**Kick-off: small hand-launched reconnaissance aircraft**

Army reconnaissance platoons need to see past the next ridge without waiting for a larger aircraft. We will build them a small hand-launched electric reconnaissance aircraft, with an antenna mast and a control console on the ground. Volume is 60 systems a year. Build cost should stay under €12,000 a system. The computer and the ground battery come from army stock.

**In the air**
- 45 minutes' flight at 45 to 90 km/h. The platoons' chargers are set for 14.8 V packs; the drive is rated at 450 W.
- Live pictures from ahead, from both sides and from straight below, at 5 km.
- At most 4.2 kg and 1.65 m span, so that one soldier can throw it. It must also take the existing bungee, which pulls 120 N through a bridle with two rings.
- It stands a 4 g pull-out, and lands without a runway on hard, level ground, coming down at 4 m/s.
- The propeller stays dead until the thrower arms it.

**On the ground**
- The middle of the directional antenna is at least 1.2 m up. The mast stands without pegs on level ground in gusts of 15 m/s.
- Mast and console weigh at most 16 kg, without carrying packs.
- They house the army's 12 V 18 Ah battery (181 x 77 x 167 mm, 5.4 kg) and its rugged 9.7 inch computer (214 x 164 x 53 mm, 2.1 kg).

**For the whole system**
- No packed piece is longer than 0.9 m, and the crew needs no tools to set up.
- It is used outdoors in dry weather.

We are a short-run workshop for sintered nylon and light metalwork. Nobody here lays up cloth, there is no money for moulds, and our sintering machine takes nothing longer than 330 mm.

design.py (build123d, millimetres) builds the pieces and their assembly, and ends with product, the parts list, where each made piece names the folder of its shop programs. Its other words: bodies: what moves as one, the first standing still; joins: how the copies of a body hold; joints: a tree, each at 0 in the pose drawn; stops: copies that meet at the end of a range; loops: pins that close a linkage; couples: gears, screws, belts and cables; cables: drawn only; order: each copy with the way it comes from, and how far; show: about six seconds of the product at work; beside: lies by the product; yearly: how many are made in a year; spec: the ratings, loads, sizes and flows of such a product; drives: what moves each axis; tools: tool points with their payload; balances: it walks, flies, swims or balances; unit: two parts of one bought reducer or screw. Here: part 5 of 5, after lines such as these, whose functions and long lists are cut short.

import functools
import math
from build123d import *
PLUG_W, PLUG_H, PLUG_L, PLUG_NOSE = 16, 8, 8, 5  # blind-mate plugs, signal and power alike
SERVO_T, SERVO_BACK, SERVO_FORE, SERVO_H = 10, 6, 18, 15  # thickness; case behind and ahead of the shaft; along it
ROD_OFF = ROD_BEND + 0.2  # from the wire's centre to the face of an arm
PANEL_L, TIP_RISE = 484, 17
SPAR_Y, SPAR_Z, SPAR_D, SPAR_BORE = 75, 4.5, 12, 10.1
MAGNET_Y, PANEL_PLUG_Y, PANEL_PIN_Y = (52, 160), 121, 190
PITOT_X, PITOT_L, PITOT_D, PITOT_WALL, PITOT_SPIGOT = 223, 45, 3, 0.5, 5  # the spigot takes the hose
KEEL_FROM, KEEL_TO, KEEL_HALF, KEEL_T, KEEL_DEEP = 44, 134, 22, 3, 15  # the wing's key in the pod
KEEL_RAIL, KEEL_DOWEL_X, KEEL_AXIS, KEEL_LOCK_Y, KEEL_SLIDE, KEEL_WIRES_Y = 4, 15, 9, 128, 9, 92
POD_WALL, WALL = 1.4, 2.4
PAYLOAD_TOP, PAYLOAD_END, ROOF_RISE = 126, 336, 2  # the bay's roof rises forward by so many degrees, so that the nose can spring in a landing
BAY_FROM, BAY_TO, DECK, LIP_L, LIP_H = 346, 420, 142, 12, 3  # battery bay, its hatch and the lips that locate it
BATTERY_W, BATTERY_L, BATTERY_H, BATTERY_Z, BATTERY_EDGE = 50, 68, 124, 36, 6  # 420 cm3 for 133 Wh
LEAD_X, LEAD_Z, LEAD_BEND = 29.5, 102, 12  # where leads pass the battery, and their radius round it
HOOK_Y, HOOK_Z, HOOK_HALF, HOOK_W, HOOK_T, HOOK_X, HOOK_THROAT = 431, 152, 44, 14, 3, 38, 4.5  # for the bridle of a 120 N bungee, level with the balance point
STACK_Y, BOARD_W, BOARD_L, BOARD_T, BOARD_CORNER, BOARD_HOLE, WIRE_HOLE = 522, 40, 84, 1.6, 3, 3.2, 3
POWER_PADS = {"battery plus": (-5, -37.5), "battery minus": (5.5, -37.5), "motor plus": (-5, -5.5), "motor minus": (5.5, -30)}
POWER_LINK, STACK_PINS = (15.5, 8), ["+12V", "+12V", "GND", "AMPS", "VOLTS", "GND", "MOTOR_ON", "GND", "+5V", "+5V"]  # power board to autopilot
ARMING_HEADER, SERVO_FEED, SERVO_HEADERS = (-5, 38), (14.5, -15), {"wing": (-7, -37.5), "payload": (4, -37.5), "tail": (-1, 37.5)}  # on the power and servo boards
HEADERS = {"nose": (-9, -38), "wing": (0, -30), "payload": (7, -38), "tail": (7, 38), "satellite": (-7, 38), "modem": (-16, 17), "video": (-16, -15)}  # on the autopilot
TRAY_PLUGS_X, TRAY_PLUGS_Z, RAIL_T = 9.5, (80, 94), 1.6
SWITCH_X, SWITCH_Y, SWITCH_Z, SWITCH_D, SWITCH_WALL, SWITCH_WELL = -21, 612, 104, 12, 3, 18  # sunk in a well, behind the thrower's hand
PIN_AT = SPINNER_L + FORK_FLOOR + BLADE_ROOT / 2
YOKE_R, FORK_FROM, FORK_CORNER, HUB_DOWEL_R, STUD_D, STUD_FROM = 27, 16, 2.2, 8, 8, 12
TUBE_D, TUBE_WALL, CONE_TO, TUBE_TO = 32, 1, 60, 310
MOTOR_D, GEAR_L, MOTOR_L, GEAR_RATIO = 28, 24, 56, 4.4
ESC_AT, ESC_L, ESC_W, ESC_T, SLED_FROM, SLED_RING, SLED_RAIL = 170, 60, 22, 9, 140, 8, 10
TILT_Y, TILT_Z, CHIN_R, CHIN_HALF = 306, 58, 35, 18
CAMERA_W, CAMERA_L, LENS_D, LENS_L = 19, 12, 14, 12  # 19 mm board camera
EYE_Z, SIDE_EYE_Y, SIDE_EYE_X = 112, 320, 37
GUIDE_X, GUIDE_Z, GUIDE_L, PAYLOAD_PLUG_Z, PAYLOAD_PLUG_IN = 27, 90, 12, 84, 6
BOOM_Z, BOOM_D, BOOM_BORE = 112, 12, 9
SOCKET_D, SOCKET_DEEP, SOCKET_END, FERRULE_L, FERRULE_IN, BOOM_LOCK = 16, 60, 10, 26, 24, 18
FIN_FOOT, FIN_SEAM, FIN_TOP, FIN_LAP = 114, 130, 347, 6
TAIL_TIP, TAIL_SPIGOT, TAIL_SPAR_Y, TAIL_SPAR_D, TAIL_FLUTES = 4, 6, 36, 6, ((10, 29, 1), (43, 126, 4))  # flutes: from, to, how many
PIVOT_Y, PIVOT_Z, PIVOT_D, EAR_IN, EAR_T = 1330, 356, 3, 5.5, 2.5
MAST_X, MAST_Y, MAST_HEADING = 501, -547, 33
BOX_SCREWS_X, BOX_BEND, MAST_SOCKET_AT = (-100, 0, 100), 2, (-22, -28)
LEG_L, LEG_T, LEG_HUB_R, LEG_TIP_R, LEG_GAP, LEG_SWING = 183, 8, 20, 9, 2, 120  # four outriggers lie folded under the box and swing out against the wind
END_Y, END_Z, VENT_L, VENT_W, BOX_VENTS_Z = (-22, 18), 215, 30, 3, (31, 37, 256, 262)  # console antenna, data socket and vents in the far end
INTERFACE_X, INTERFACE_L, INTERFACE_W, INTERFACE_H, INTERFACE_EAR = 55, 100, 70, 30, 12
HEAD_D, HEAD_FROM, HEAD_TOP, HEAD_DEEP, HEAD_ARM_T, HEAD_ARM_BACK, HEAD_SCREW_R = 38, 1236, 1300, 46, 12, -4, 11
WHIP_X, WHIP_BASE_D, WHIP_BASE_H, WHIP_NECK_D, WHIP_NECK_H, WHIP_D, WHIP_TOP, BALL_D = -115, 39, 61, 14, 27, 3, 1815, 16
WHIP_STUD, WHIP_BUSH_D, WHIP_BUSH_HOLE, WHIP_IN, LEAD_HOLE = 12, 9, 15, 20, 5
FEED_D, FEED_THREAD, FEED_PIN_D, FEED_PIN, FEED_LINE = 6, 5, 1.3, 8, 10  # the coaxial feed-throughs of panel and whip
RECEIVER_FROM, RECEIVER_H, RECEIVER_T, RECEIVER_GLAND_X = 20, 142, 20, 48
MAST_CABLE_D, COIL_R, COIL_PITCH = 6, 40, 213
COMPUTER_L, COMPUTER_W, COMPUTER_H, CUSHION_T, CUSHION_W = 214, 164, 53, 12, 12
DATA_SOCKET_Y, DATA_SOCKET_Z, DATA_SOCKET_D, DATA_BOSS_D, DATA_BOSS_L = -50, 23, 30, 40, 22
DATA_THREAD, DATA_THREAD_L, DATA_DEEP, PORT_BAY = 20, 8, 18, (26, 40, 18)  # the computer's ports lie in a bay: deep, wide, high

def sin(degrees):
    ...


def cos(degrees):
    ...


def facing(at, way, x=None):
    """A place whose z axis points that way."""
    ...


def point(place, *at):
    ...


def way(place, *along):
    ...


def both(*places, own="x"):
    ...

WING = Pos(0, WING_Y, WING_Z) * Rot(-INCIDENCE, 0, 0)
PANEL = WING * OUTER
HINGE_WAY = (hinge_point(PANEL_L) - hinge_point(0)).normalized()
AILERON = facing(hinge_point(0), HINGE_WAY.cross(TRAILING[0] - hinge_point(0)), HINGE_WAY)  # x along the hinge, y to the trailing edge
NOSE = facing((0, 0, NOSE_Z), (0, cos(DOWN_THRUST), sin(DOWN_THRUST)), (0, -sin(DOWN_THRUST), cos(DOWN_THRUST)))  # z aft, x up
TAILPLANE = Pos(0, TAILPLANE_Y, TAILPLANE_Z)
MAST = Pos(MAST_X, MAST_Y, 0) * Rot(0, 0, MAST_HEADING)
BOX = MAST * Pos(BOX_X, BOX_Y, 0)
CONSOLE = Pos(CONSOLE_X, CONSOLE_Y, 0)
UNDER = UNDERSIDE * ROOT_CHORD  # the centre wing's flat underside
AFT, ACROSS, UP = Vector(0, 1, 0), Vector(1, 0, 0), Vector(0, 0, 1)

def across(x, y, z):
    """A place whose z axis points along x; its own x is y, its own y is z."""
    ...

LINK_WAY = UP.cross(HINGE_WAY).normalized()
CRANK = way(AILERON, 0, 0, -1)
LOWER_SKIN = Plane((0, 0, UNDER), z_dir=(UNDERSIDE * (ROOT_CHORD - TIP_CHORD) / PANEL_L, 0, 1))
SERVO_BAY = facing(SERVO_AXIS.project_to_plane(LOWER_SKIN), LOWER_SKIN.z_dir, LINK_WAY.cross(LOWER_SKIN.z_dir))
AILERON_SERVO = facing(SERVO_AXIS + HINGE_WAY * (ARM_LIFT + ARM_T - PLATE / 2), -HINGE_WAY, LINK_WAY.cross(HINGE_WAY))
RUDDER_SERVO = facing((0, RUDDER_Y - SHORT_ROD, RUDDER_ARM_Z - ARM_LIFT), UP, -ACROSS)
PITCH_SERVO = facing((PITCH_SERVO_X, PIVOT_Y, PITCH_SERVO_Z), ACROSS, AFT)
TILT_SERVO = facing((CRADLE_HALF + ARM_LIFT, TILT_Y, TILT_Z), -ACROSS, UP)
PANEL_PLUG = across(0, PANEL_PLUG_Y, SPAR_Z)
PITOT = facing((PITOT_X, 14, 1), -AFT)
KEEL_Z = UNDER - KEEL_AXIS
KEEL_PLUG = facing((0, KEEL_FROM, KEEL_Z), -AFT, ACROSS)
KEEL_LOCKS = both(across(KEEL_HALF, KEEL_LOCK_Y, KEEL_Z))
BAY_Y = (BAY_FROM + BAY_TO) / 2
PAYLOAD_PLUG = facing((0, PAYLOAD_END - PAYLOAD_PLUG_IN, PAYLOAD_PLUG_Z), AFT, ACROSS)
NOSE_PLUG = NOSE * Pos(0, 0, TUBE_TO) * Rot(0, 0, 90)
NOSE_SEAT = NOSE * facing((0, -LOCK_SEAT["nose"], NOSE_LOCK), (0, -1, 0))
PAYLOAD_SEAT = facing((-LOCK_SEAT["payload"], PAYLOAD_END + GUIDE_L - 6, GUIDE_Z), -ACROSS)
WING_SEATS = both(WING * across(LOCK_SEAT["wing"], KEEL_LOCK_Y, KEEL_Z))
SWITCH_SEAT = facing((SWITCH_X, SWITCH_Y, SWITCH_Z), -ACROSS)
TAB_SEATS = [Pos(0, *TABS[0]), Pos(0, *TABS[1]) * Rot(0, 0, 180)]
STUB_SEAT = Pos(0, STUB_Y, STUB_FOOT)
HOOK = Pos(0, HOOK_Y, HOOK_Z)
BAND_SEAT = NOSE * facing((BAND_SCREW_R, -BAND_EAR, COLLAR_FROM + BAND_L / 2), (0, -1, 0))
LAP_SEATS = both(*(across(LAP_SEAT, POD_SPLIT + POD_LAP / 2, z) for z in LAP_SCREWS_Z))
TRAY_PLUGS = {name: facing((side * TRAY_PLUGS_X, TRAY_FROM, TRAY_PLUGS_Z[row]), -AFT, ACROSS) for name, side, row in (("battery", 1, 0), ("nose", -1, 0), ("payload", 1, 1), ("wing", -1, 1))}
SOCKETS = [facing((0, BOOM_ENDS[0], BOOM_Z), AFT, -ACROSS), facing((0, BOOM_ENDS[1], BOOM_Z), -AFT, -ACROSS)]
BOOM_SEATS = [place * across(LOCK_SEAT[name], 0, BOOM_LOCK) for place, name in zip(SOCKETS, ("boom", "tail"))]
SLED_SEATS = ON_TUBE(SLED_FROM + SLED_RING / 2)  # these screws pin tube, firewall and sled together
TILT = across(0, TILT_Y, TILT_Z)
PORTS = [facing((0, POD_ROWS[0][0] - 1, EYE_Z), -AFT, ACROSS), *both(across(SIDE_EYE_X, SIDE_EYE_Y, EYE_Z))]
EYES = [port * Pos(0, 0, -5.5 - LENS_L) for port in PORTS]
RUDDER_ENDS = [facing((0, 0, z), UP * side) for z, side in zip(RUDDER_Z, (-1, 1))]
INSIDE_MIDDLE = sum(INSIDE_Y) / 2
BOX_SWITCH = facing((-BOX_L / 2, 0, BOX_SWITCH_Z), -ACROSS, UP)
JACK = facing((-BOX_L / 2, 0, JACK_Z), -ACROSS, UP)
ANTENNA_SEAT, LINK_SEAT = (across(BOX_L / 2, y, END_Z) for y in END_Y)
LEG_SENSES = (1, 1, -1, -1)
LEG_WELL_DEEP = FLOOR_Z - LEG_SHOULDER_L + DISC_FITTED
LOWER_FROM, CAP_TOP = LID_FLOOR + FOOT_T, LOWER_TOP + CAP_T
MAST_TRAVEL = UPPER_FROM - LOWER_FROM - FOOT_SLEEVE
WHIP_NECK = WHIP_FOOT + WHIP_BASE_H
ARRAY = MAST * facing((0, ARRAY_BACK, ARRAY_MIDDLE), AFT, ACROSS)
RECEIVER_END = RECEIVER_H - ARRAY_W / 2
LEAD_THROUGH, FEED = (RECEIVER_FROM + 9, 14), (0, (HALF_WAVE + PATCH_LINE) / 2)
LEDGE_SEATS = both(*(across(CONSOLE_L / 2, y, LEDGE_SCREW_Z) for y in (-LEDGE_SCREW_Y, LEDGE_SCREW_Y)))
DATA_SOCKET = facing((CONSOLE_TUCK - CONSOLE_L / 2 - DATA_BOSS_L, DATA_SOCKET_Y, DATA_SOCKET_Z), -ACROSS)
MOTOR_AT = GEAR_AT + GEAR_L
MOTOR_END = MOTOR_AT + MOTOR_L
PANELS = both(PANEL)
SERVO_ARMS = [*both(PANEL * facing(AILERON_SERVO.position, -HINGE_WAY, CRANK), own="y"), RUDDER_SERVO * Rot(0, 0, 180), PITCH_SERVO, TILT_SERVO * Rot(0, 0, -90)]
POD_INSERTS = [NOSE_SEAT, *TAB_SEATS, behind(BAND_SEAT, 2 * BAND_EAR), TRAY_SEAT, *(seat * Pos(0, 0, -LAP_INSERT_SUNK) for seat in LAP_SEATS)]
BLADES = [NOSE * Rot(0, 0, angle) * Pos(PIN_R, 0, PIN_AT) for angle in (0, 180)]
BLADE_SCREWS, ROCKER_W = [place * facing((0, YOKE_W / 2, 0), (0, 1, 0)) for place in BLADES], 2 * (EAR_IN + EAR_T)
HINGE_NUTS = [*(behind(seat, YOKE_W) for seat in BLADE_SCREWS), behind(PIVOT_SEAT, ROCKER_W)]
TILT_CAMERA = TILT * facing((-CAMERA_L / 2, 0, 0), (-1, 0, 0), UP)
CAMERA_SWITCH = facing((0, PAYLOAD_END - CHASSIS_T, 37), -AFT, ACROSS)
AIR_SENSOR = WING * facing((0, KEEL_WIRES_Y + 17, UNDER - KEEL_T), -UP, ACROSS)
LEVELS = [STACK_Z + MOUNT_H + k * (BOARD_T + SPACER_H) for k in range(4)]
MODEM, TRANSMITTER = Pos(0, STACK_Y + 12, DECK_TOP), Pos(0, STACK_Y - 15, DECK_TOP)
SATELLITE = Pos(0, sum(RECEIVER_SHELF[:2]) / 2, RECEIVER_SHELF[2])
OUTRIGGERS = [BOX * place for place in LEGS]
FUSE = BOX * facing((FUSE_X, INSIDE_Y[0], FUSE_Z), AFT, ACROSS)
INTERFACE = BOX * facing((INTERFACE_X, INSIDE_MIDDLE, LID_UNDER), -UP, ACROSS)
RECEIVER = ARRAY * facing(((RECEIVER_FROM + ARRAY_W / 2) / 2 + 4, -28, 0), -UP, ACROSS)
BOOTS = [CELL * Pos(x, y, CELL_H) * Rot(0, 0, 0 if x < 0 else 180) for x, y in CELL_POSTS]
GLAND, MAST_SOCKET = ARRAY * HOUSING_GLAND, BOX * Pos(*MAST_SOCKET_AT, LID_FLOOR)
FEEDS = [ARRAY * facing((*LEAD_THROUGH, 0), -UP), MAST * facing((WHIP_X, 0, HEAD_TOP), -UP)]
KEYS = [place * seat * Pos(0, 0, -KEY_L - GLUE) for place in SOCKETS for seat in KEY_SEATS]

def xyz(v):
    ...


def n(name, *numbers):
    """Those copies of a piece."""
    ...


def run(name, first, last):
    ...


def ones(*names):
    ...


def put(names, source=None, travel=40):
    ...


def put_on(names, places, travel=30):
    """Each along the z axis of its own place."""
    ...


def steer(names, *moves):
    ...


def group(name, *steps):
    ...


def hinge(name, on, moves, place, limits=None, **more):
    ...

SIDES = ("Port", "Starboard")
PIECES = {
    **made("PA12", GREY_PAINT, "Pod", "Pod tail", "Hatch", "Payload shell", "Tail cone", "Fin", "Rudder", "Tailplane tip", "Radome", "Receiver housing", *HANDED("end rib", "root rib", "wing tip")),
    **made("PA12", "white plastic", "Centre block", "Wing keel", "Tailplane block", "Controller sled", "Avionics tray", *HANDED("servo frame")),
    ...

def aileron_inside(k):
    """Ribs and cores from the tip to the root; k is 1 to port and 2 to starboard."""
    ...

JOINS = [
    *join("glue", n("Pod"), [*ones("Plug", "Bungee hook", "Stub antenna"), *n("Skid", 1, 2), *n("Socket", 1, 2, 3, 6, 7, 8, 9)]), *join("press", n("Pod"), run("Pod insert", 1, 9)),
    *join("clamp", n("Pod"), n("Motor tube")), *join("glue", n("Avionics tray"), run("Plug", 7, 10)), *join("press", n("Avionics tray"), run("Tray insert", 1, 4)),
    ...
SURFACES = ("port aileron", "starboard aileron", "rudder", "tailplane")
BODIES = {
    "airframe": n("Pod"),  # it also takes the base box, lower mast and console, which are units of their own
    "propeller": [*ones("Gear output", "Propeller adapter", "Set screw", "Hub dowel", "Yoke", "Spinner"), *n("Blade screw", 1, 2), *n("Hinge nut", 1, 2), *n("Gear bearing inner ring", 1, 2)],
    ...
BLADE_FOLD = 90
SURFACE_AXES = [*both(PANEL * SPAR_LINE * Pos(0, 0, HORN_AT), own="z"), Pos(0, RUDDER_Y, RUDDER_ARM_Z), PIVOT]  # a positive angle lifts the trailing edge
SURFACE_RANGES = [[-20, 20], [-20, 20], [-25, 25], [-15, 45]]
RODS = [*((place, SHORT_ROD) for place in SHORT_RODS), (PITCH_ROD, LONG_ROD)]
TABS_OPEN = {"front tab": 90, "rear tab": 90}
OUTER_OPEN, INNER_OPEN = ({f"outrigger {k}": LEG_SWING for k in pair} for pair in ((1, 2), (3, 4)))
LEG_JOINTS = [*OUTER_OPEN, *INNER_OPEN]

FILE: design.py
# Nose, payload, wing, boom, tail and tailplane come off after their thumb screws, and the panels off their magnets; these are not listed as joints
# For the pack the mast's cable is unplugged, and mast and whip unscrew by hand; nor are these listed
JOINTS = [
    hinge("propeller", "airframe", "propeller", NOSE * facing((0, 0, PIN_AT), -UP)),
    hinge("rotor", "airframe", "rotor", NOSE * facing((0, 0, MOTOR_AT + MOTOR_L / 2), -UP)),
    *(hinge(f"blade {k}", "propeller", f"blade {k}", place * facing((0, 0, 0), (0, -1, 0)), [0, BLADE_FOLD], holds_by="load") for k, place in enumerate(BLADES, 1)),  # spin opens, wind folds
    hinge("camera", "airframe", "camera", TILT, [0, 90]),
    *(hinge(name, "airframe", name, axis, limits) for name, axis, limits in zip(SURFACES, SURFACE_AXES, SURFACE_RANGES)),
    *(hinge(f"{name} servo", "airframe", f"{name} servo", place) for name, place in zip(SURFACES, SERVO_ARMS)),
    *(hinge(f"{name} rod", f"{name} servo", f"{name} rod", place * Pos(0, 0, ROD_OFF + 1)) for name, (place, _) in zip(SURFACES, RODS)),
    *(hinge(name, "airframe", name, seat, [0, TABS_OPEN[name]], holds_by=[f"Wave spring-{k}", f"Turn tab-{k}"]) for k, (name, seat) in enumerate(zip(TABS_OPEN, TAB_SEATS), 1)),
    {"name": "hatch", "type": "slide", "on": "airframe", "moves": "hatch", "at": [0, BAY_Y, DECK], "axis": [0, 0, 1], "range": [0, 200], "loose": True, "after": TABS_OPEN},
    {"name": "battery", "type": "slide", "on": "airframe", "moves": "battery", "at": [0, BAY_Y, DECK], "axis": [0, 0, 1], "range": [0, 160], "loose": True, "after": {**TABS_OPEN, "hatch": 200}},
    {"name": "mast", "type": "turn-slide", "on": "airframe", "moves": "mast head", "at": [MAST_X, MAST_Y, CAP_TOP], "axis": [0, 0, 1],
     "range": {"slide": [-MAST_TRAVEL, 0], "turn": [-180, 180]}, "holds_by": ones("Mast collar", "Upper tube")},
    *(hinge(name, "airframe", name, place * facing((0, 0, (LEG_WELL_DEEP + LEG_T) / 2), UP * sense), [0, LEG_SWING], holds_by=[f"Disc spring-{k}", f"Outrigger-{k}"],
            **({"after": OUTER_OPEN} if name in INNER_OPEN else {})) for k, (name, place, sense) in enumerate(zip(LEG_JOINTS, OUTRIGGERS, LEG_SENSES), 1)),
]

# ---------------------------------------------------------------- order of assembly
WING_UP, WING_AFT, NOSE_AFT = way(WING, 0, 0, 1), way(WING, 0, 1, 0), way(NOSE, 0, 0, 1)
BOX_FAR, BOX_END = way(BOX, 0, 1, 0), way(BOX, 1, 0, 0)


def wing_end_steps(k):
    """The port rib takes the pitot tube, and the hose is pushed on, before it closes the wing."""
    out, along = ACROSS * (1 if k == 1 else -1), way(both(PANEL * across(0, 0, 0))[k - 1], 0, 0, 1)
    return [put([("@pitot", "Starboard end rib-1")[k - 1]], out), put([*n("Magnet", 4 * k - 3, 4 * k - 2), *n("Socket", 3 + k)], along, 20), put(n("Joiner", k), out, 100)]


def panel_steps(k):
    side = SIDES[k - 1]
    out, down, along, drop, aft, off = (way(both(PANEL * facing((0, 0, 0), v))[k - 1], 0, 0, 1) for v in (ACROSS, -LOWER_SKIN.z_dir, HINGE_WAY, CRANK, LINK_WAY, way(AILERON, 0, 1, 0)))
    return [
        group(f"{side} aileron", put(n(f"{side} aileron skin")), *(put([name], -along, 500) for name in aileron_inside(k)), put(n("Aileron horn", k), drop, 20), put(n("Aileron strip", k), off, 15)),
        group(f"{side} panel", put(n(f"{side} root rib")), put([*n("Magnet", 4 * k - 1, 4 * k), *n("Panel pin", k), *n("Plug", 4 + k)], -out, 30), put(n("Panel spar", k), out, 20),
              put(n(f"{side} panel core"), way(PANELS[k - 1], 0, 0, 1)), put(n(f"{side} servo frame"), down), put(n("Rear web", k), aft, 30), put(n(f"{side} panel skin"), out, 500),
              put(n(f"{side} wing tip"), out, 30), put([*n("Servo case", k), *n("Servo arm", k)], down, 30), put(n("Servo screw", 2 * k - 1, 2 * k), down, 30),
              put(n("Servo cover", k), down, 30), put(run("Cover screw", 4 * k - 3, 4 * k), down, 15), steer([f"@{side} aileron"], aft * 10, drop * 40), put(n("Aileron axle", k), -along, 510),
              put(n("Short pushrod", k), -along, 15), put(n("Rod keeper", 2 * k - 1, 2 * k), along, 10))]


def socket_steps(k):
    return group(f"socket {k}", put(n("Boom socket", k)), *put_on(n("Boom key", 2 * k - 1, 2 * k), KEYS[2 * k - 2:], 10), *put_on(n("Round socket", k), SOCKETS[k - 1:], 80))


# Each skin is sprung open, closed round its core on a form and bonded all over, the strip between its lips; the order slides the pieces together
ORDER = [
    put(n("Pod")), *put_on(run("Pod insert", 1, 9), POD_INSERTS), put(n("Bungee hook"), ACROSS, 100), put(n("Skid", 1, 2), -UP, 20), put(n("Stub antenna"), UP, 30),
    put(n("Plug"), UP, 170), put(n("Socket", 1), -NOSE_AFT, 60), put(n("Socket", 2), -AFT, 30), steer(n("Socket", 3), WING_AFT * 12, WING_UP * 30), put(run("Socket", 6, 9), AFT, 160),
    group("radios", put(n("Radio deck")), put(ones("Modem", "Video transmitter"), UP, 20)),
    group("tray", put(n("Avionics tray")), put(run("Tray insert", 1, 4), UP, 20), put(run("Plug", 7, 10), -AFT, 20), put(run("Rubber mount", 1, 4), UP, 20),
          *(step for k, board in enumerate(ones("Power board", "Servo board", "Autopilot board")) for step in (put([board], UP, 50), put(run("Spacer", 4 * k + 1, 4 * k + 4), UP, 50))),
          put(["@radios"], UP, 20), put(run("Deck screw", 1, 4), UP, 20)),
    put(["@tray"], AFT, 160), put(n("Tray screw"), AFT, 50), socket_steps(1),
    group("pod tail", put(n("Pod tail")), put(n("Arming switch"), -ACROSS, 40), steer(n("Switch nut"), ACROSS * 16, AFT * -50), put(n("Satellite receiver"), -AFT, 50), put(["@socket 1"], AFT, 80)),
    put(["@pod tail"], AFT, 30), *put_on(run("Lap screw", 1, 4), LAP_SEATS),
    group("controller", put(n("Controller sled")), put(n("Motor controller"), -NOSE_AFT, 95), put(n("Plug", 2), NOSE_AFT, 20)),
    group("hub", put(n("Yoke")), put(n("Blade", 1, 2), NOSE_AFT, 20), *put_on(n("Blade screw", 1, 2), BLADE_SCREWS), *put_on(n("Hinge nut", 1, 2), HINGE_NUTS)),
    group("nose", put(n("Firewall")),
          put([*ones("Gear case", "Gear output", "Motor stator", "Motor rotor"), *n("Gear bearing outer ring", 1, 2), *n("Gear bearing inner ring", 1, 2)], NOSE_AFT, 130),
          put(run("Gear screw", 1, 4), -NOSE_AFT, 25), put(n("Motor tube"), NOSE_AFT, 80), put(["@controller"], NOSE_AFT, 180), *put_on(n("Sled screw", 1, 2), [NOSE * seat for seat in SLED_SEATS]),
          put(n("Propeller adapter"), -NOSE_AFT, 20), put(n("Set screw"), way(NOSE, 0, 1, 0), 20), put(n("Hub dowel"), -NOSE_AFT, 30), put(["@hub"], -NOSE_AFT, 30), put(n("Spinner"), -NOSE_AFT, 20)),
    put(["@nose"], -NOSE_AFT, 60), *put_on(n("Short thumb screw", 1, 4), [NOSE_SEAT, BAND_SEAT]),
    group("boom", put(n("Boom")), put(n("Boom ferrule", 1), -AFT), put(n("Boom ferrule", 2), AFT), put(n("Round plug", 1), -AFT, 20), put(n("Round plug", 2), AFT, 20)),
    put(["@boom"], AFT, 80), *put_on(n("Thumb screw", 3), BOOM_SEATS),
    group("fin", put(n("Fin")), put(n("Pivot bush", 1), ACROSS, 15), put(n("Pivot bush", 2), -ACROSS, 15), put(n("Rocker"), UP, 20), put(n("Pivot screw"), ACROSS, 25), put(n("Hinge nut", 3), -ACROSS, 15),
          put(n("Rocker dowel"), UP, 15), put([*n("Servo case", 4), *n("Servo arm", 4)], ACROSS), put(n("Servo screw", 7, 8), AFT, 60), steer(n("Long pushrod"), ACROSS * -5.4, UP * -240), put(n("Rod keeper", 7, 8), ACROSS, 20),
          put([*n("Servo case", 3), *n("Servo arm", 3)], ACROSS), put(n("Servo screw", 5, 6), ACROSS, 30), put(n("Fin cover"), ACROSS, 20), put(run("Cover screw", 9, 12), ACROSS, 15),
          put(n("Rudder"), AFT), *put_on(n("Rudder pin", 1, 2), RUDDER_ENDS, 40), put(n("Short pushrod", 3), UP, 15), put(n("Rod keeper", 5, 6), -UP, 10)),
    socket_steps(2), group("tail", put(n("Tail cone")), put(["@socket 2"], -AFT, 80), put(n("Tail keel"), -UP, 20), put(["@fin"], UP, 30)),
    put(["@tail"], AFT, 80), *put_on(n("Short thumb screw", 3), BOOM_SEATS[1:]),
    group("tailplane", put(n("Tailplane block")), put(n("Tailplane spar"), ACROSS, 220), put(n("Tailplane core", 1, 2), UP, 30),
          put(n("Tailplane skin"), ACROSS, 380), put(n("Tailplane strip"), AFT, 15), put(n("Tailplane tip", 1), ACROSS, 20), put(n("Tailplane tip", 2), -ACROSS, 20)),
    put(["@tailplane"], UP, 20), put(n("Long thumb screw"), UP, 30),
    group("keel", put(n("Wing keel")), put([*n("Keel dowel", 1, 2), *n("Plug", 4)], -WING_AFT, 20), *put_on(n("Wing insert", 5, 6), KEEL_LOCKS, 15), put(n("Airspeed sensor"), -WING_UP, 20)),
    *panel_steps(1), *panel_steps(2), group("pitot", put(n("Port end rib")), put(n("Pitot tube"), -WING_AFT, 30)),
    group("wing", put(n("Centre block")), put(run("Wing insert", 1, 4), -WING_UP, 15), put(ones("Centre spar", "Rear spar"), ACROSS, 260),
          put(n("Centre core", 1, 2), WING_UP), put(n("Centre skin"), ACROSS, 460), put(n("Centre strip"), WING_AFT, 15),
          *wing_end_steps(1), *wing_end_steps(2), put(["@keel"], -WING_UP, 20), put(run("Keel screw", 1, 4), -WING_UP, 30),
          *put_on([f"@{side} panel" for side in SIDES], both(PANEL * across(0, 0, 0)), 100)),
    steer(["@wing"], WING_AFT * KEEL_SLIDE, WING_UP * 50), *put_on(n("Thumb screw", 1, 2), WING_SEATS),
    group("cradle", put(n("Camera cradle")), put(n("Camera", 4), AFT, 40)),
    group("shell", put(n("Payload shell")), *put_on(n("Port window", 1, 2, 3), PORTS, 10), put(n("Chin window"), Vector(0, -1, -1).normalized(), 20)),
    group("payload", put(n("Payload chassis")), put(n("Payload insert"), -ACROSS, 15), put(n("Plug", 3), AFT, 30), put(n("Camera switch"), -AFT, 70),
          put(ones("Tilt bearing outer ring", "Tilt bearing inner ring"), -ACROSS, 25), steer(["@cradle"], ACROSS * 2, AFT * -50), put(n("Tilt axle"), -ACROSS, 30),
          steer([*n("Servo case", 5), *n("Servo arm", 5)], ACROSS * 2, UP * 10, ACROSS * 40), put(n("Servo screw", 9, 10), UP, 90), *put_on(n("Camera", 1, 2, 3), EYES, 40), put(["@shell"], -AFT, 80),
          put(n("Shell screw", 1, 2), AFT, 25)),
    put(["@payload"], -AFT, 100), *put_on(n("Short thumb screw", 2), [PAYLOAD_SEAT]),
    put(n("Flight battery"), UP, 170), group("hatch", put(n("Hatch")), put(n("Battery pad"), -UP, 20)), put(["@hatch"], UP, 50),
    put(n("Wave spring", 1, 2), UP, 20), put(n("Turn tab", 1, 2), UP, 20), put(n("Shoulder screw", 1, 2), UP, 20),
    group("lid", put(n("Box lid")), put(n("Foot seal"), UP, 20), put(n("Mast socket"), UP, 20), put(n("Foot stud"), -UP), put(n("Interface unit"), -UP), put(n("Interface screw", 1, 2), -UP)),
    group("strap", put(n("Battery strap")), put(n("Battery pad", 2), -UP, 180)),
    group("wall", put(n("Box wall")), put([*n("Cell cushion", 1), *n("Fuse holder")], BOX_FAR, 110), put(ones("Main switch", "Charging socket"), -BOX_END, 30), put(n("Charging socket nut"), BOX_END, 20),
          put([*n("Console antenna"), *n("Data socket", 2)], BOX_END, 30), put([*n("Antenna nut"), *n("Data socket nut", 2)], -BOX_END, 25)),
    group("cover", put(n("Box cover")), put(n("Cell cushion", 2), -BOX_FAR, 20)),
    group("housing", put(n("Receiver housing")), put(n("Cable gland"), -UP, 20), steer(n("Gland nut"), UP * 8, BOX_FAR * 25)),
    group("piston", put(n("Upper tube")), put(n("Mast piston"), -UP), put(n("Piston pin"), BOX_END, 60)),
    group("whip", put(n("Whip ferrule")), put(n("Whip"), UP, 30)),
    group("arm", put(n("Head arm")), put(n("Feed-through", 2), -UP, 20), put(n("Whip base"), UP, 20), put(n("Whip bush"), UP, 20), put(n("Arm screw", 3, 4), -UP, 30),
          put(["@whip"], UP, 20), put(n("Whip ball"), UP, 20)),
    group("mast", put(n("Box floor")), put(run("Battery stop", 1, 4), UP, 20),
          *(put(run(name, 1, 4), -UP, 20) for name in ("Outrigger stop", "Outrigger washer", "Outrigger", "Disc spring", "Outrigger screw")),
          put(n("Ground battery"), UP, 50), put(n("Terminal boot", 1, 2), UP, 20),
          put(["@strap"], UP, 180), put(n("Strap screw", 1, 2), UP, 190),
          put(["@wall"], -BOX_FAR, 120), put(run("Wall screw", 1, 3), -BOX_FAR, 20), put(["@lid"], UP, 60), put(run("Wall screw", 4, 6), -BOX_FAR, 20),
          put(["@cover"], BOX_FAR, 30), put(run("Box cover screw", 1, 6), BOX_FAR, 25), put(ones("Mast foot", "Mast plug"), UP, 30), put(n("Lower tube"), UP), put(["@piston"], UP, 60), put(n("Mast cap"), UP, 640),
          put(n("Mast collar"), UP, 620), put(n("Collar screw"), UP, 30), put(n("Wing screw"), BOX_FAR, 50), put(n("Head socket"), UP, 60), put(["@arm"], UP, 20), put(n("Arm screw", 1, 2), UP, 30),
          put(n("Array plate"), BOX_FAR, 20), put(n("Array screw", 1, 2), BOX_FAR, 20), put(n("Feed-through"), -BOX_FAR, 15), put(n("Feed-through nut"), BOX_FAR, 15),
          put(n("Array spacer"), BOX_FAR, 20), put(n("Array patches"), BOX_FAR, 20), put(n("Radome"), BOX_FAR, 30),
          put(run("Radome screw", 1, 3), -BOX_FAR, 20), put(n("Receiver"), -BOX_FAR, 50), put(["@housing"], -BOX_FAR, 50), put(run("Radome screw", 4, 6), -BOX_FAR, 40)),
    put(["@mast"], UP, 50),
    group("console", put(n("Console case")), put(run("Console insert", 1, 4), UP, 15), *put_on(run("Console insert", 5, 8), LEDGE_SEATS, 15), put(n("Data socket"), -ACROSS, 30), steer(n("Data socket nut"), ACROSS * 40, UP * 70),
          put(n("Console cushion"), UP, 80), put(ones("Computer", "Screen"), UP, 70), put(n("Console bezel"), UP, 20), put(run("Bezel screw", 1, 4), UP, 20), put(n("Sun hood"), -AFT, 230),
          put(n("Console ledge", 1), ACROSS, 20), put(n("Console ledge", 2), -ACROSS, 20), *put_on(run("Ledge screw", 1, 4), LEDGE_SEATS)),
    put(["@console"], UP, 50),
]


# ---------------------------------------------------------------- cables
def lead(d, colour, *points, bodies=()):
    """A cable through these points; those for which no body is named lie on the airframe."""
    at = [p.position if isinstance(p, Location) else Vector(p) for p in points]
    ways = [((p - a).normalized() if p != a else Vector()) + ((b - p).normalized() if p != b else Vector()) for a, p, b in zip([at[0], *at], at, [*at[1:], at[-1]])]
    names = [*bodies, *["airframe"] * len(at)]
    return {"d": d, "finish": f"{colour} plastic", "through": [[name, xyz(p), xyz(w.normalized())] for name, p, w in zip(names, at, ways)]}


def on(place, *points):
    return [point(place, *p) for p in points]


def servo_lead(*points, spread):
    """Ground, 6 V and pulses, side by side."""
    return [lead(1, colour, *(Vector(p) + spread * k for p in points)) for k, colour in ((-1, "brown"), (0, "red"), (1, "orange"))]


def on_board(level, place, *heights):
    """Points above a pad or header of the power board (0), the servo board (1) or the autopilot (2)."""
    return [(place[0], STACK_Y + place[1], LEVELS[level] + BOARD_T + height) for height in heights]


def header(name):
    return on_board(2, HEADERS[name], HEADER_H, HEADER_H + 4)


def servo_header(name):
    return on_board(1, SERVO_HEADERS[name], FEED_HEADER_H, FEED_HEADER_H + 3)


def tray_plug(name, x):
    """Into the back of one of the tray's plugs; x runs across it."""
    return on(TRAY_PLUGS[name], (x, 0, -PLUG_L - 3), (x, 0, -PLUG_L))


def tray_socket(name, x):
    """Out of the back of its socket in the pod."""
    return on(TRAY_PLUGS[name], (x, 0, PLUG_L), (x, 0, PLUG_L + 4))


def past_battery(side, z):
    return [(side * LEAD_X, y, z) for y in (BAY_TO + 3, BAY_TO - 6, BAY_FROM + 16)]


def between_knees(side, z, x):
    """Round the battery's front corner, in under a knee, and up behind the payload's wall."""
    turn = [(side * (LEAD_X - LEAD_BEND * (1 - cos(a))), RISER_Y + LEAD_BEND * (1 - sin(a)), z) for a in (0, 45, 90)]
    reach = x - turn[-1][0]
    return [*turn, *((x - reach * (1 - sin(a)), RISER_Y, z + abs(reach) * (1 - cos(a))) for a in (45, 90)), (x, RISER_Y, DECK)]


def wing_leads(k):
    """From the keel's plug along a flute to a panel's socket, and on from its plug to the servo."""
    hand = lambda points: [Vector(p.X * (1 if k == 1 else -1), p.Y, p.Z) for p in points]
    servo = SERVO_BAY.inverse() * AILERON_SERVO
    return [lead(2, "orange", *hand([*on(WING, (3, KEEL_FROM + PLUG_L, KEEL_Z), (3, 64, KEEL_Z), (3, 84, KEEL_Z), (3.5, KEEL_WIRES_Y, UNDER), (5, 101, 3), (10, 118, 4), (KEEL_HALF, 123, 4), (60, PANEL_PLUG_Y, 3)),
                                     *on(PANEL * PANEL_PLUG, (0, 0, -30), (0, 0, -PLUG_L))])),
            *servo_lead(*hand([*on(PANEL * PANEL_PLUG, (0, 0, PLUG_L), (0, 0, 20)), *on(PANEL, (100, 117, 3)),
                               *on(PANEL * SERVO_BAY, (-30, -23, 9), (-8, -19, 9), (servo.position.X, -14, 9))]), spread=AFT)]


def mast_cable():
    """Clockwise down the mast, from the receiver's gland to the plug on the lid."""
    heights = [HEAD_FROM - 62 - k * COIL_PITCH / 4 for k in range(16)]
    coil = [(COIL_R * cos(-90 * k) * (1 if z > CAP_TOP + 60 else 1.05), COIL_R * sin(-90 * k) * (1 if z > CAP_TOP + 60 else 1.05), z) for k, z in enumerate(heights)]
    upper = [*on(RECEIVER, (-13.5, -40, 10)), *on(GLAND, (0, 0, -8), (0, 0, 22), (0, 0, 40))]
    return lead(MAST_CABLE_D, "#7d7e7c", *upper, *on(MAST, *coil), *on(MAST_SOCKET, (0, 0, 52), (0, 0, 38)), bodies=["mast head"] * (len(upper) + 1))


PILOT_TOP, HEADER_H, FEED_HEADER_H = LEVELS[2] + BOARD_T, 3.6, 7
BOARD_FRONT, BOARD_BACK, RISER_Y = STACK_Y - BOARD_L / 2, STACK_Y + BOARD_L / 2, (PAYLOAD_END + WALL + BAY_FROM - POD_WALL) / 2
UNIT_END = lambda side, y, z: on(INTERFACE, (side * (INTERFACE_L / 2 + 10), y, z), (side * INTERFACE_L / 2, y, z))
# Rails and what hangs on them:
# 14.8 V, 35 A peak, 30.5 of them for the motor: flight battery, tray plug, power board's shunt and motor switch, tray plug, nose plug, motor controller (50 A), three phases to the motor; 2.5 mm2 along the starboard wall.
# 6 V, 3 x 3 A: the servo board's converters for wing (two servos, 2.4 A), tail (two, 2.4 A) and camera (1.2 A), each by its own 3 A header and contacts; the pulses come from the autopilot.
# 5 V, 1 A: power board, autopilot, modem, satellite receiver and airspeed sensor, each on its own lead to the autopilot.
# 12 V, 1 A: power board, video transmitter, and by the payload plug the camera switch and four cameras.
# Stop: two MOSFETs on the power board cut the motor controller's supply, unless the arming switch is on and the autopilot asks for it; the console cuts it by radio. The autopilot wakes with it cut, and asks for it only when the console releases it. The servos stay live.
# Ground, 12 V, 1.5 A: lead battery, 5 A fuse, main switch, interface unit, mast plug, receiver, panel and whip; the charging socket feeds the battery through the unit's regulator and the fuse.
# The console has its own battery; it reaches the interface unit by the antenna on the box's end, or by a cable between the two data sockets.
CABLES = [
    # battery to tray, and tray to motor
    *(lead(3.4, colour, *tray_socket("battery", x), (TRAY_PLUGS_X * 0.8 + x, 437, 66), (4 + x, 435, 44), (0.8 * x, BAY_TO + 3, BATTERY_Z - 7), (0.75 * x, BAY_TO - 10, BATTERY_Z - 6.5), (0.75 * x, BAY_Y + PLUG_H / 2, BATTERY_Z - 6))
      for colour, x in (("red", -4), ("black", 4))),
    lead(3.4, "red", *on_board(0, POWER_PADS["battery plus"], 0, 2), (0, BOARD_FRONT - 2, 76), *tray_plug("battery", -4)),
    lead(3.4, "black", *on_board(0, POWER_PADS["battery minus"], 0, 2), (9.5, BOARD_FRONT - 2, 78), *tray_plug("battery", 4)),
    lead(3.4, "red", *on_board(0, POWER_PADS["motor plus"], 0, 3), (-6, BOARD_FRONT + 26, 81), (-9, BOARD_FRONT + 8, 81), *tray_plug("nose", -4)),
    lead(3.4, "black", *on_board(0, POWER_PADS["motor minus"], 0, 4), (1.5, BOARD_FRONT + 4, 82), *tray_plug("nose", 4)),
    *(lead(d, colour, *tray_socket("nose", x), (-22 + x / 2, 436, z - 14), *past_battery(-1, z), *between_knees(-1, z, -x - 2),
           *on(NOSE_PLUG, (-x, 0, PLUG_L + 6), (-x, 0, PLUG_L))) for d, colour, x, z in ((3.4, "red", -4, LEAD_Z - 2), (1.5, "white", 0, LEAD_Z + 2), (3.4, "black", 4, LEAD_Z + 6))),
    *(lead(3.4, colour, *on(NOSE, (0, y, TUBE_TO - PLUG_L), (0, y, 275), (y, 0, 245), (y, 0, ESC_AT + ESC_L))) for colour, y in (("red", -5), ("black", 5))),
    lead(1.5, "white", *on(NOSE, (0, 0, TUBE_TO - PLUG_L), (0, 0, ESC_AT + ESC_L))),
    *(lead(3, colour, *on(NOSE, (x, 0, ESC_AT), (x, 0, SLED_FROM), (x, y, MOTOR_END + 3), (x, y, MOTOR_END))) for colour, x, y in (("red", -6, 4), ("yellow", 0, 5), ("blue", 6, 4))),
    # on the tray: the links between the boards, and the leads to its plugs and radios
    lead(3, "grey", *on_board(0, POWER_LINK, HEADER_H, 7), *((x, STACK_Y + POWER_LINK[1], z) for x, z in ((23, LEVELS[1] - 5), (27, LEVELS[1] + 10), (28, LEVELS[2] + 4), (22, LEVELS[2] + 15))), *on_board(2, POWER_LINK, 8, HEADER_H)),
    lead(3, "red", *on_board(0, SERVO_FEED, FEED_HEADER_H, 10), *((x, STACK_Y + SERVO_FEED[1], LEVELS[1] + z) for x, z in ((22, -4), (28, 6), (22, 17))), *on_board(1, SERVO_FEED, 11, FEED_HEADER_H)),
    lead(1.5, "white", *header("nose"), (-6, BOARD_FRONT - 3, PILOT_TOP + 9), (-2, BOARD_FRONT - 6, LEVELS[2] - 10), (-6, BOARD_FRONT - 6, TRAY_PLUGS_Z[0] + 7), *tray_plug("nose", 0)),
    *(lead(2, "red", *servo_header(name), (TRAY_PLUGS[name].position.X + x, BOARD_FRONT - 2, LEVELS[1] + 14), *tray_plug(name, x)) for name, x in (("wing", 2), ("payload", -3))),
    lead(2.5, "grey", *header("wing"), (-4, BOARD_FRONT + 4, PILOT_TOP + 15), (-12, BOARD_FRONT - 4, PILOT_TOP + 6), (-13, BOARD_FRONT - 5, LEVELS[2] - 8), *tray_plug("wing", -3)),
    lead(2, "grey", *header("payload"), (10, BOARD_FRONT - 2, PILOT_TOP + 10), (12, BOARD_FRONT - 5, LEVELS[2] - 8), *tray_plug("payload", 3)),

    lead(2, "black", *header("modem"), (-24, STACK_Y + 15, PILOT_TOP + 13), (-27, STACK_Y + 13, LEVELS[3] + 1), *on(MODEM, (-22, 0, 5), (-17, 0, 5))),
    lead(2, "yellow", *header("video"), (-24, STACK_Y - 15, PILOT_TOP + 13), (-27, STACK_Y - 15, LEVELS[3] + 1), *on(TRANSMITTER, (-22, 0, 5), (-17, 0, 5))),
    # the pod's leads to payload, wing and antenna; the radios' plugs lie just under the wing's saddle
    lead(2.5, "grey", *tray_socket("payload", 0), (22, 436, LEAD_Z - 4), *past_battery(1, LEAD_Z), (25, BAY_FROM + 1, LEAD_Z), (14, RISER_Y + 2, LEAD_Z - 5), (6, RISER_Y + 2, PAYLOAD_PLUG_Z + 3),
         *on(PAYLOAD_PLUG, (2, 0, PLUG_L + 1), (2, 0, PLUG_L))),
    lead(3, "grey", *tray_socket("wing", 0), (-7, 438, 106), (-3, 442, 140), (0, 450, 168), *on(WING * KEEL_PLUG, (0, 0, PLUG_L + 6), (0, 0, PLUG_L))),
    *(lead(1.8, "brown", *on(radio, (17, 0, 5), (24, -4, 5 + z)), (LEAD_X - 2, 470, 126 + z), *past_battery(1, LEAD_Z + 4 + z), *between_knees(1, LEAD_Z + 4 + z, 10 - z), (11 - z, 334, 156),
           *on(STUB_SEAT, (3, z - 1, -15), (0, z / 2 - 1, -11))) for radio, z in ((TRANSMITTER, 0), (MODEM, 3))),
    # the pod tail's leads are plugged in at the stack's rear edge, with slack to take the tail off
    lead(2, "red", *servo_header("tail"), (2, BOARD_BACK + 6, LEVELS[1] + 16), (10, 586, 76), (12, 606, 76), (6, 622, BOOM_Z - 10), *on(SOCKETS[0], (-1.5, 0, -SOCKET_END - 6), (-1.5, 0, -SOCKET_END))),
    lead(1.5, "orange", *header("tail"), (9, BOARD_BACK + 6, PILOT_TOP + 13), (16, 586, 90), (16, 604, 88), (8, 620, BOOM_Z), *on(SOCKETS[0], (0, 2, -SOCKET_END - 6), (0, 2, -SOCKET_END))),
    lead(2, "black", *header("satellite"), (-7, BOARD_BACK + 4, PILOT_TOP + 13), (-10, 576, 104), (-10, 588, 106), (-6, 586, 134), *on(SATELLITE, (0, -18, 4), (0, -12.5, 4))),
    lead(2, "white", *on_board(0, ARMING_HEADER, HEADER_H, 7), (-5, BOARD_BACK + 6, LEVELS[0] + 14), (-5, 586, 60), (0, 604, 66), (6, SWITCH_Y - 2, SWITCH_Z - 12), *on(SWITCH_SEAT, (0, 0, -20), (0, 0, -16))),
    # payload; the tilting camera's lead lies in a loop over the bearing's post, and is as long at 90 degrees as at 0
    lead(2, "grey", *on(PAYLOAD_PLUG, (0, 0, -PLUG_L), (2, 2, -PLUG_L - 4)), (6, 321, 72), (8, 329, 60), *on(CAMERA_SWITCH, (8, 10, 3), (8, 7, 3))),
    *(lead(1.5, "yellow", *on(eye, (0, 0, -CAMERA_L), (0, 0, -CAMERA_L - 4)), (x, 315, EYE_Z - 14), (2.5 * x, 315, 82), (3 * x, 328, 68), *on(CAMERA_SWITCH, (3 * x, 11, 3), (3 * x, 7, 3))) for eye, x in zip(EYES, (-1, 1, -3))),
    lead(1.5, "yellow", *on(TILT_CAMERA, (0, 0, -CAMERA_L), (0, 0, -CAMERA_L - 5)), (-4, 323, TILT_Z + 10), (-15, 322, TILT_Z + 15), (-23, 325, TILT_Z + 4), (-22, 328, TILT_Z - 14),
         *on(CAMERA_SWITCH, (-15, 0, 3), (-12, 0, 3)), bodies=["camera"] * 2),
    *servo_lead(*on(PAYLOAD_PLUG, (5, 0, -PLUG_L), (7, 0, -PLUG_L - 5)), (20, 318, 74), *on(TILT_SERVO, (SERVO_T / 2, 10, -10)), spread=ACROSS),
    # wing
    *wing_leads(1), *wing_leads(2),
    lead(1.5, "black", *on(WING, (-6, KEEL_FROM + PLUG_L, KEEL_Z), (-7, 80, KEEL_Z)), *on(AIR_SENSOR, (-6, 6, 4))),
    # the pitot tube's silicone hose: over the spar's sleeve, and along the first flute
    lead(4, "white", *on(AIR_SENSOR, (0, 6, 4)), *on(WING, (0, KEEL_WIRES_Y + 3, UNDER - 4), (0, KEEL_WIRES_Y - 1.5, UNDER + 4), (0, KEEL_WIRES_Y - 4, 7), (0, SPAR_Y, 15.5), (2, 56, 11), (9, 40, 6), (KEEL_HALF, 33, 4),
                                                    (100, 29, 2), (PITOT_X - 15, 29, 1), (PITOT_X - 4.5, 24.5, 1)), *on(WING * PITOT, (0, 0, 0), (0, 0, PITOT_SPIGOT - 1))),
    # boom and fin
    lead(2.5, "orange", *on(SOCKETS[0], (0, 0, PLUG_L)), *on(SOCKETS[1], (0, 0, PLUG_L))),
    *servo_lead(*on(SOCKETS[1], (-1, 0, -SOCKET_END), (-1, 0, -40)), (0, 1238, FIN_SEAM), (0, 1275, 180), *on(RUDDER_SERVO, (0, SERVO_FORE + 12, -13), (0, SERVO_FORE, -13)), spread=ACROSS),
    *servo_lead(*on(SOCKETS[1], (1, 0, -SOCKET_END), (1, 0, -40)), (0, 1262, FIN_SEAM), (0, 1300, 160), *on(PITCH_SERVO, (-14, 8, -6), (-SERVO_T / 2, 8, -6)), spread=ACROSS),
    # base box
    lead(3, "red", *on(BOOTS[0], (0, 0, 6), (4, 0, 9), (12, 0, 9), (28, -4, 22)), *on(FUSE, (28, 3, 8), (15, 0, 7))),
    lead(3, "red", *on(FUSE, (-15, 3, 7), (-24, 8, 20)), *on(BOX * BOX_SWITCH, (-3.5, 0, -28), (-3.5, 0, -17))),
    lead(3, "red", *on(BOX * BOX_SWITCH, (3.5, 0, -17), (6, 0, -30)), *UNIT_END(-1, -25, 22)),
    lead(3, "black", *on(BOOTS[1], (0, 0, 6), (4, 0, 9), (12, 0, 9), (40, 0, 30)), *on(INTERFACE, (-25, 28, INTERFACE_H + 12), (-25, 28, INTERFACE_H))),
    *(lead(2, colour, *on(BOX * JACK, (x, 0, -13), (x, 0, -40)), *UNIT_END(-1, -8 + 2 * x, 22)) for colour, x in (("red", -1.5), ("black", 1.5))),
    lead(2, "red", *on(FUSE, (-15, -3, 7), (-24, -6, 16), (-8, -12, 30)), *UNIT_END(-1, 8, 24)),
    lead(4, "grey", *on(MAST_SOCKET, (0, 0, -16), (0, 0, -22)), *UNIT_END(-1, INSIDE_MIDDLE - MAST_SOCKET_AT[1], 20)),
    *(lead(d, colour, *on(BOX * seat, (0, 0, -deep), (0, 0, -deep - 5)), *on(INTERFACE, (30, y, INTERFACE_H + 10), (30, y, INTERFACE_H)))
      for d, colour, seat, deep, y in ((2.5, "brown", ANTENNA_SEAT, 10, INSIDE_MIDDLE - END_Y[0]), (3, "grey", LINK_SEAT, DATA_DEEP, INSIDE_MIDDLE - END_Y[1]))),
    mast_cable(),
    lead(3, "black", *on(CONSOLE * DATA_SOCKET, (0, 0, -DATA_DEEP)), *on(CONSOLE, (PORT_BAY[0] - COMPUTER_L / 2, DATA_SOCKET_Y, DATA_SOCKET_Z))),
    # coaxial leads to the two feed-throughs, and the wire from the second one's pin to the whip's bush
    lead(2.5, "brown", *on(RECEIVER, (-24, -18, 9), (-30, -22, 11)), *on(ARRAY, (LEAD_THROUGH[0], LEAD_THROUGH[1] - 8, -14.5)), *on(FEEDS[0], (0, 0, 8), (0, 0, 6)), bodies=["mast head"] * 5),
    lead(2.5, "black", *on(RECEIVER, (-22, -40, 7)), *on(ARRAY, (RECEIVER_FROM + 8, RECEIVER_END - 10, -RECEIVER_T / 2), (RECEIVER_FROM + 8, RECEIVER_END - 3, -RECEIVER_T / 2), (RECEIVER_FROM + 8, RECEIVER_END + 3, -RECEIVER_T / 2)),
         *on(MAST, (24, -14, HEAD_TOP - 28), (0, -23, HEAD_TOP - 20), (-30, -6, HEAD_TOP - 8), (WHIP_X + 40, 4, HEAD_TOP - 10), (WHIP_X + 10, 0, HEAD_TOP - 19)), *on(FEEDS[1], (0, 0, 9), (0, 0, 6)),
         bodies=["mast head"] * 11),
    lead(1, "red", *on(FEEDS[1], (0, 0, -FEED_PIN)), *on(MAST, (WHIP_X, 0, WHIP_NECK - WHIP_BUSH_HOLE - 3), (WHIP_X + STUD_D / 2, 0, WHIP_NECK - WHIP_STUD)), bodies=["mast head"] * 3),
]

product = {
    "name": "Reconnaissance aircraft with ground station",
    "yearly": 60,
    "pieces": PIECES,
    "bodies": BODIES,
    "joins": JOINS,
    "joints": JOINTS,
    "stops": [*({"joint": f"blade {k}", "at": at, "between": [f"Blade-{k}", other]} for k in (1, 2) for at, other in ((0, "Yoke-1"), (BLADE_FOLD, "Firewall-1"))),
              *({"joint": name, "at": at, "between": [f"Turn tab-{k}", "Pod-1"]} for k, name in enumerate(TABS_OPEN, 1) for at in (0, TABS_OPEN[name])),
              *({"joint": name, "at": at, "between": [f"Outrigger-{k}", f"Outrigger stop-{k}"]} for k, name in enumerate(LEG_JOINTS, 1) for at in (0, LEG_SWING)),
              {"joint": "mast.slide", "at": 0, "between": ones("Mast piston", "Mast cap")}, {"joint": "mast.slide", "at": -MAST_TRAVEL, "between": ones("Mast piston", "Mast foot")}],
    "loops": [{"between": [f"{name} rod", name], "at": xyz(point(place, 0, length, ROD_OFF + 1)), "axis": xyz(way(place, 0, 0, 1))} for name, (place, length) in zip(SURFACES, RODS)],
    "couples": [{"follows": "rotor", "drive": "propeller", "ratio": GEAR_RATIO, "between": ones("Motor rotor", "Gear output"), "unit": True}],
    "drives": [{"joint": "propeller", "by": ones("Motor stator", "Motor rotor"), "rated": 0.35, "peak": 0.45, "speed": 48000},
               *({"joint": name, "by": [f"Servo case-{k}", f"Servo arm-{k}"], "rated": 0.3, "peak": 0.5, "speed": 400} for k, name in enumerate((*SURFACES, "camera"), 1))],
    "tools": [{"on": "Camera-4", "at": xyz(point(TILT_CAMERA, 0, 0, LENS_L)), "payload_kg": 0}],
    "balances": True,
    "beside": ones("Box floor", "Console case"),  # mast and console stand by themselves, linked to the aircraft by radio alone
    "cables": CABLES,
    "order": ORDER,
    "show": [{"move": OUTER_OPEN, "seconds": 0.4}, {"move": INNER_OPEN, "seconds": 0.4},
             {"move": {"propeller": 720, "mast.turn": 25}, "seconds": 1.2, "steady": True},
             {"move": {"propeller": 1440, "port aileron": 20, "starboard aileron": -20, "rudder": 25, "tailplane": -12, "camera": 45}, "seconds": 1.2, "steady": True},
             {"move": {"propeller": 2160, "port aileron": -20, "starboard aileron": 20, "rudder": -25, "tailplane": 12, "camera": 90, "mast.turn": -25}, "seconds": 1.4, "steady": True},
             {"move": {"propeller": 2610, "port aileron": 0, "starboard aileron": 0, "rudder": 0, "tailplane": 0, "camera": 0, "mast.turn": 0}, "seconds": 1.2},
             {"move": {"blade 1": BLADE_FOLD, "blade 2": BLADE_FOLD, "tailplane": 45}, "seconds": 1.2}],
    # 3200 g for the aircraft; of the ground station's 17 kg with its pack, mast and console are estimated at 14.5.
    # Loads: a pull-out at 4 g, the bungee's bridle, the battery in a deep-stall landing at 90 g, and full elevator and rudder at 90 km/h; spread air loads act at one point each
    "spec": {"grams": 3200 + 14500, "volts": 14.8, "watts": 450, "run_hours": 0.75,
             "loads": [*({"joint": name, "newton_metres": 0.3} for name in SURFACES),
                       *({"on": f"Panel spar-{k}", "newtons": 41, "way": xyz(UP), "at": xyz(place.position)} for k, place in enumerate(both(PANEL * Pos(0.47 * PANEL_L, SPAR_Y, SPAR_Z)), 1)),
                       *({"on": "Bungee hook-1", "newtons": 60, "way": xyz(-AFT), "at": xyz(point(HOOK, x, 0, 0))} for x in (-HOOK_X, HOOK_X)),
                       {"on": "Flight battery-1", "newtons": 750, "way": xyz(-UP), "at": [0, BAY_Y, BATTERY_Z + BATTERY_H / 2]},
                       {"on": "Tailplane spar-1", "newtons": 18, "way": xyz(-UP), "at": xyz(point(TAILPLANE, 0, TAIL_SPAR_Y, 0))},
                       {"on": "Fin-1", "newtons": 12, "way": xyz(ACROSS), "at": [0, PIVOT_Y, (FIN_FOOT + FIN_TOP) / 2]}]},
}
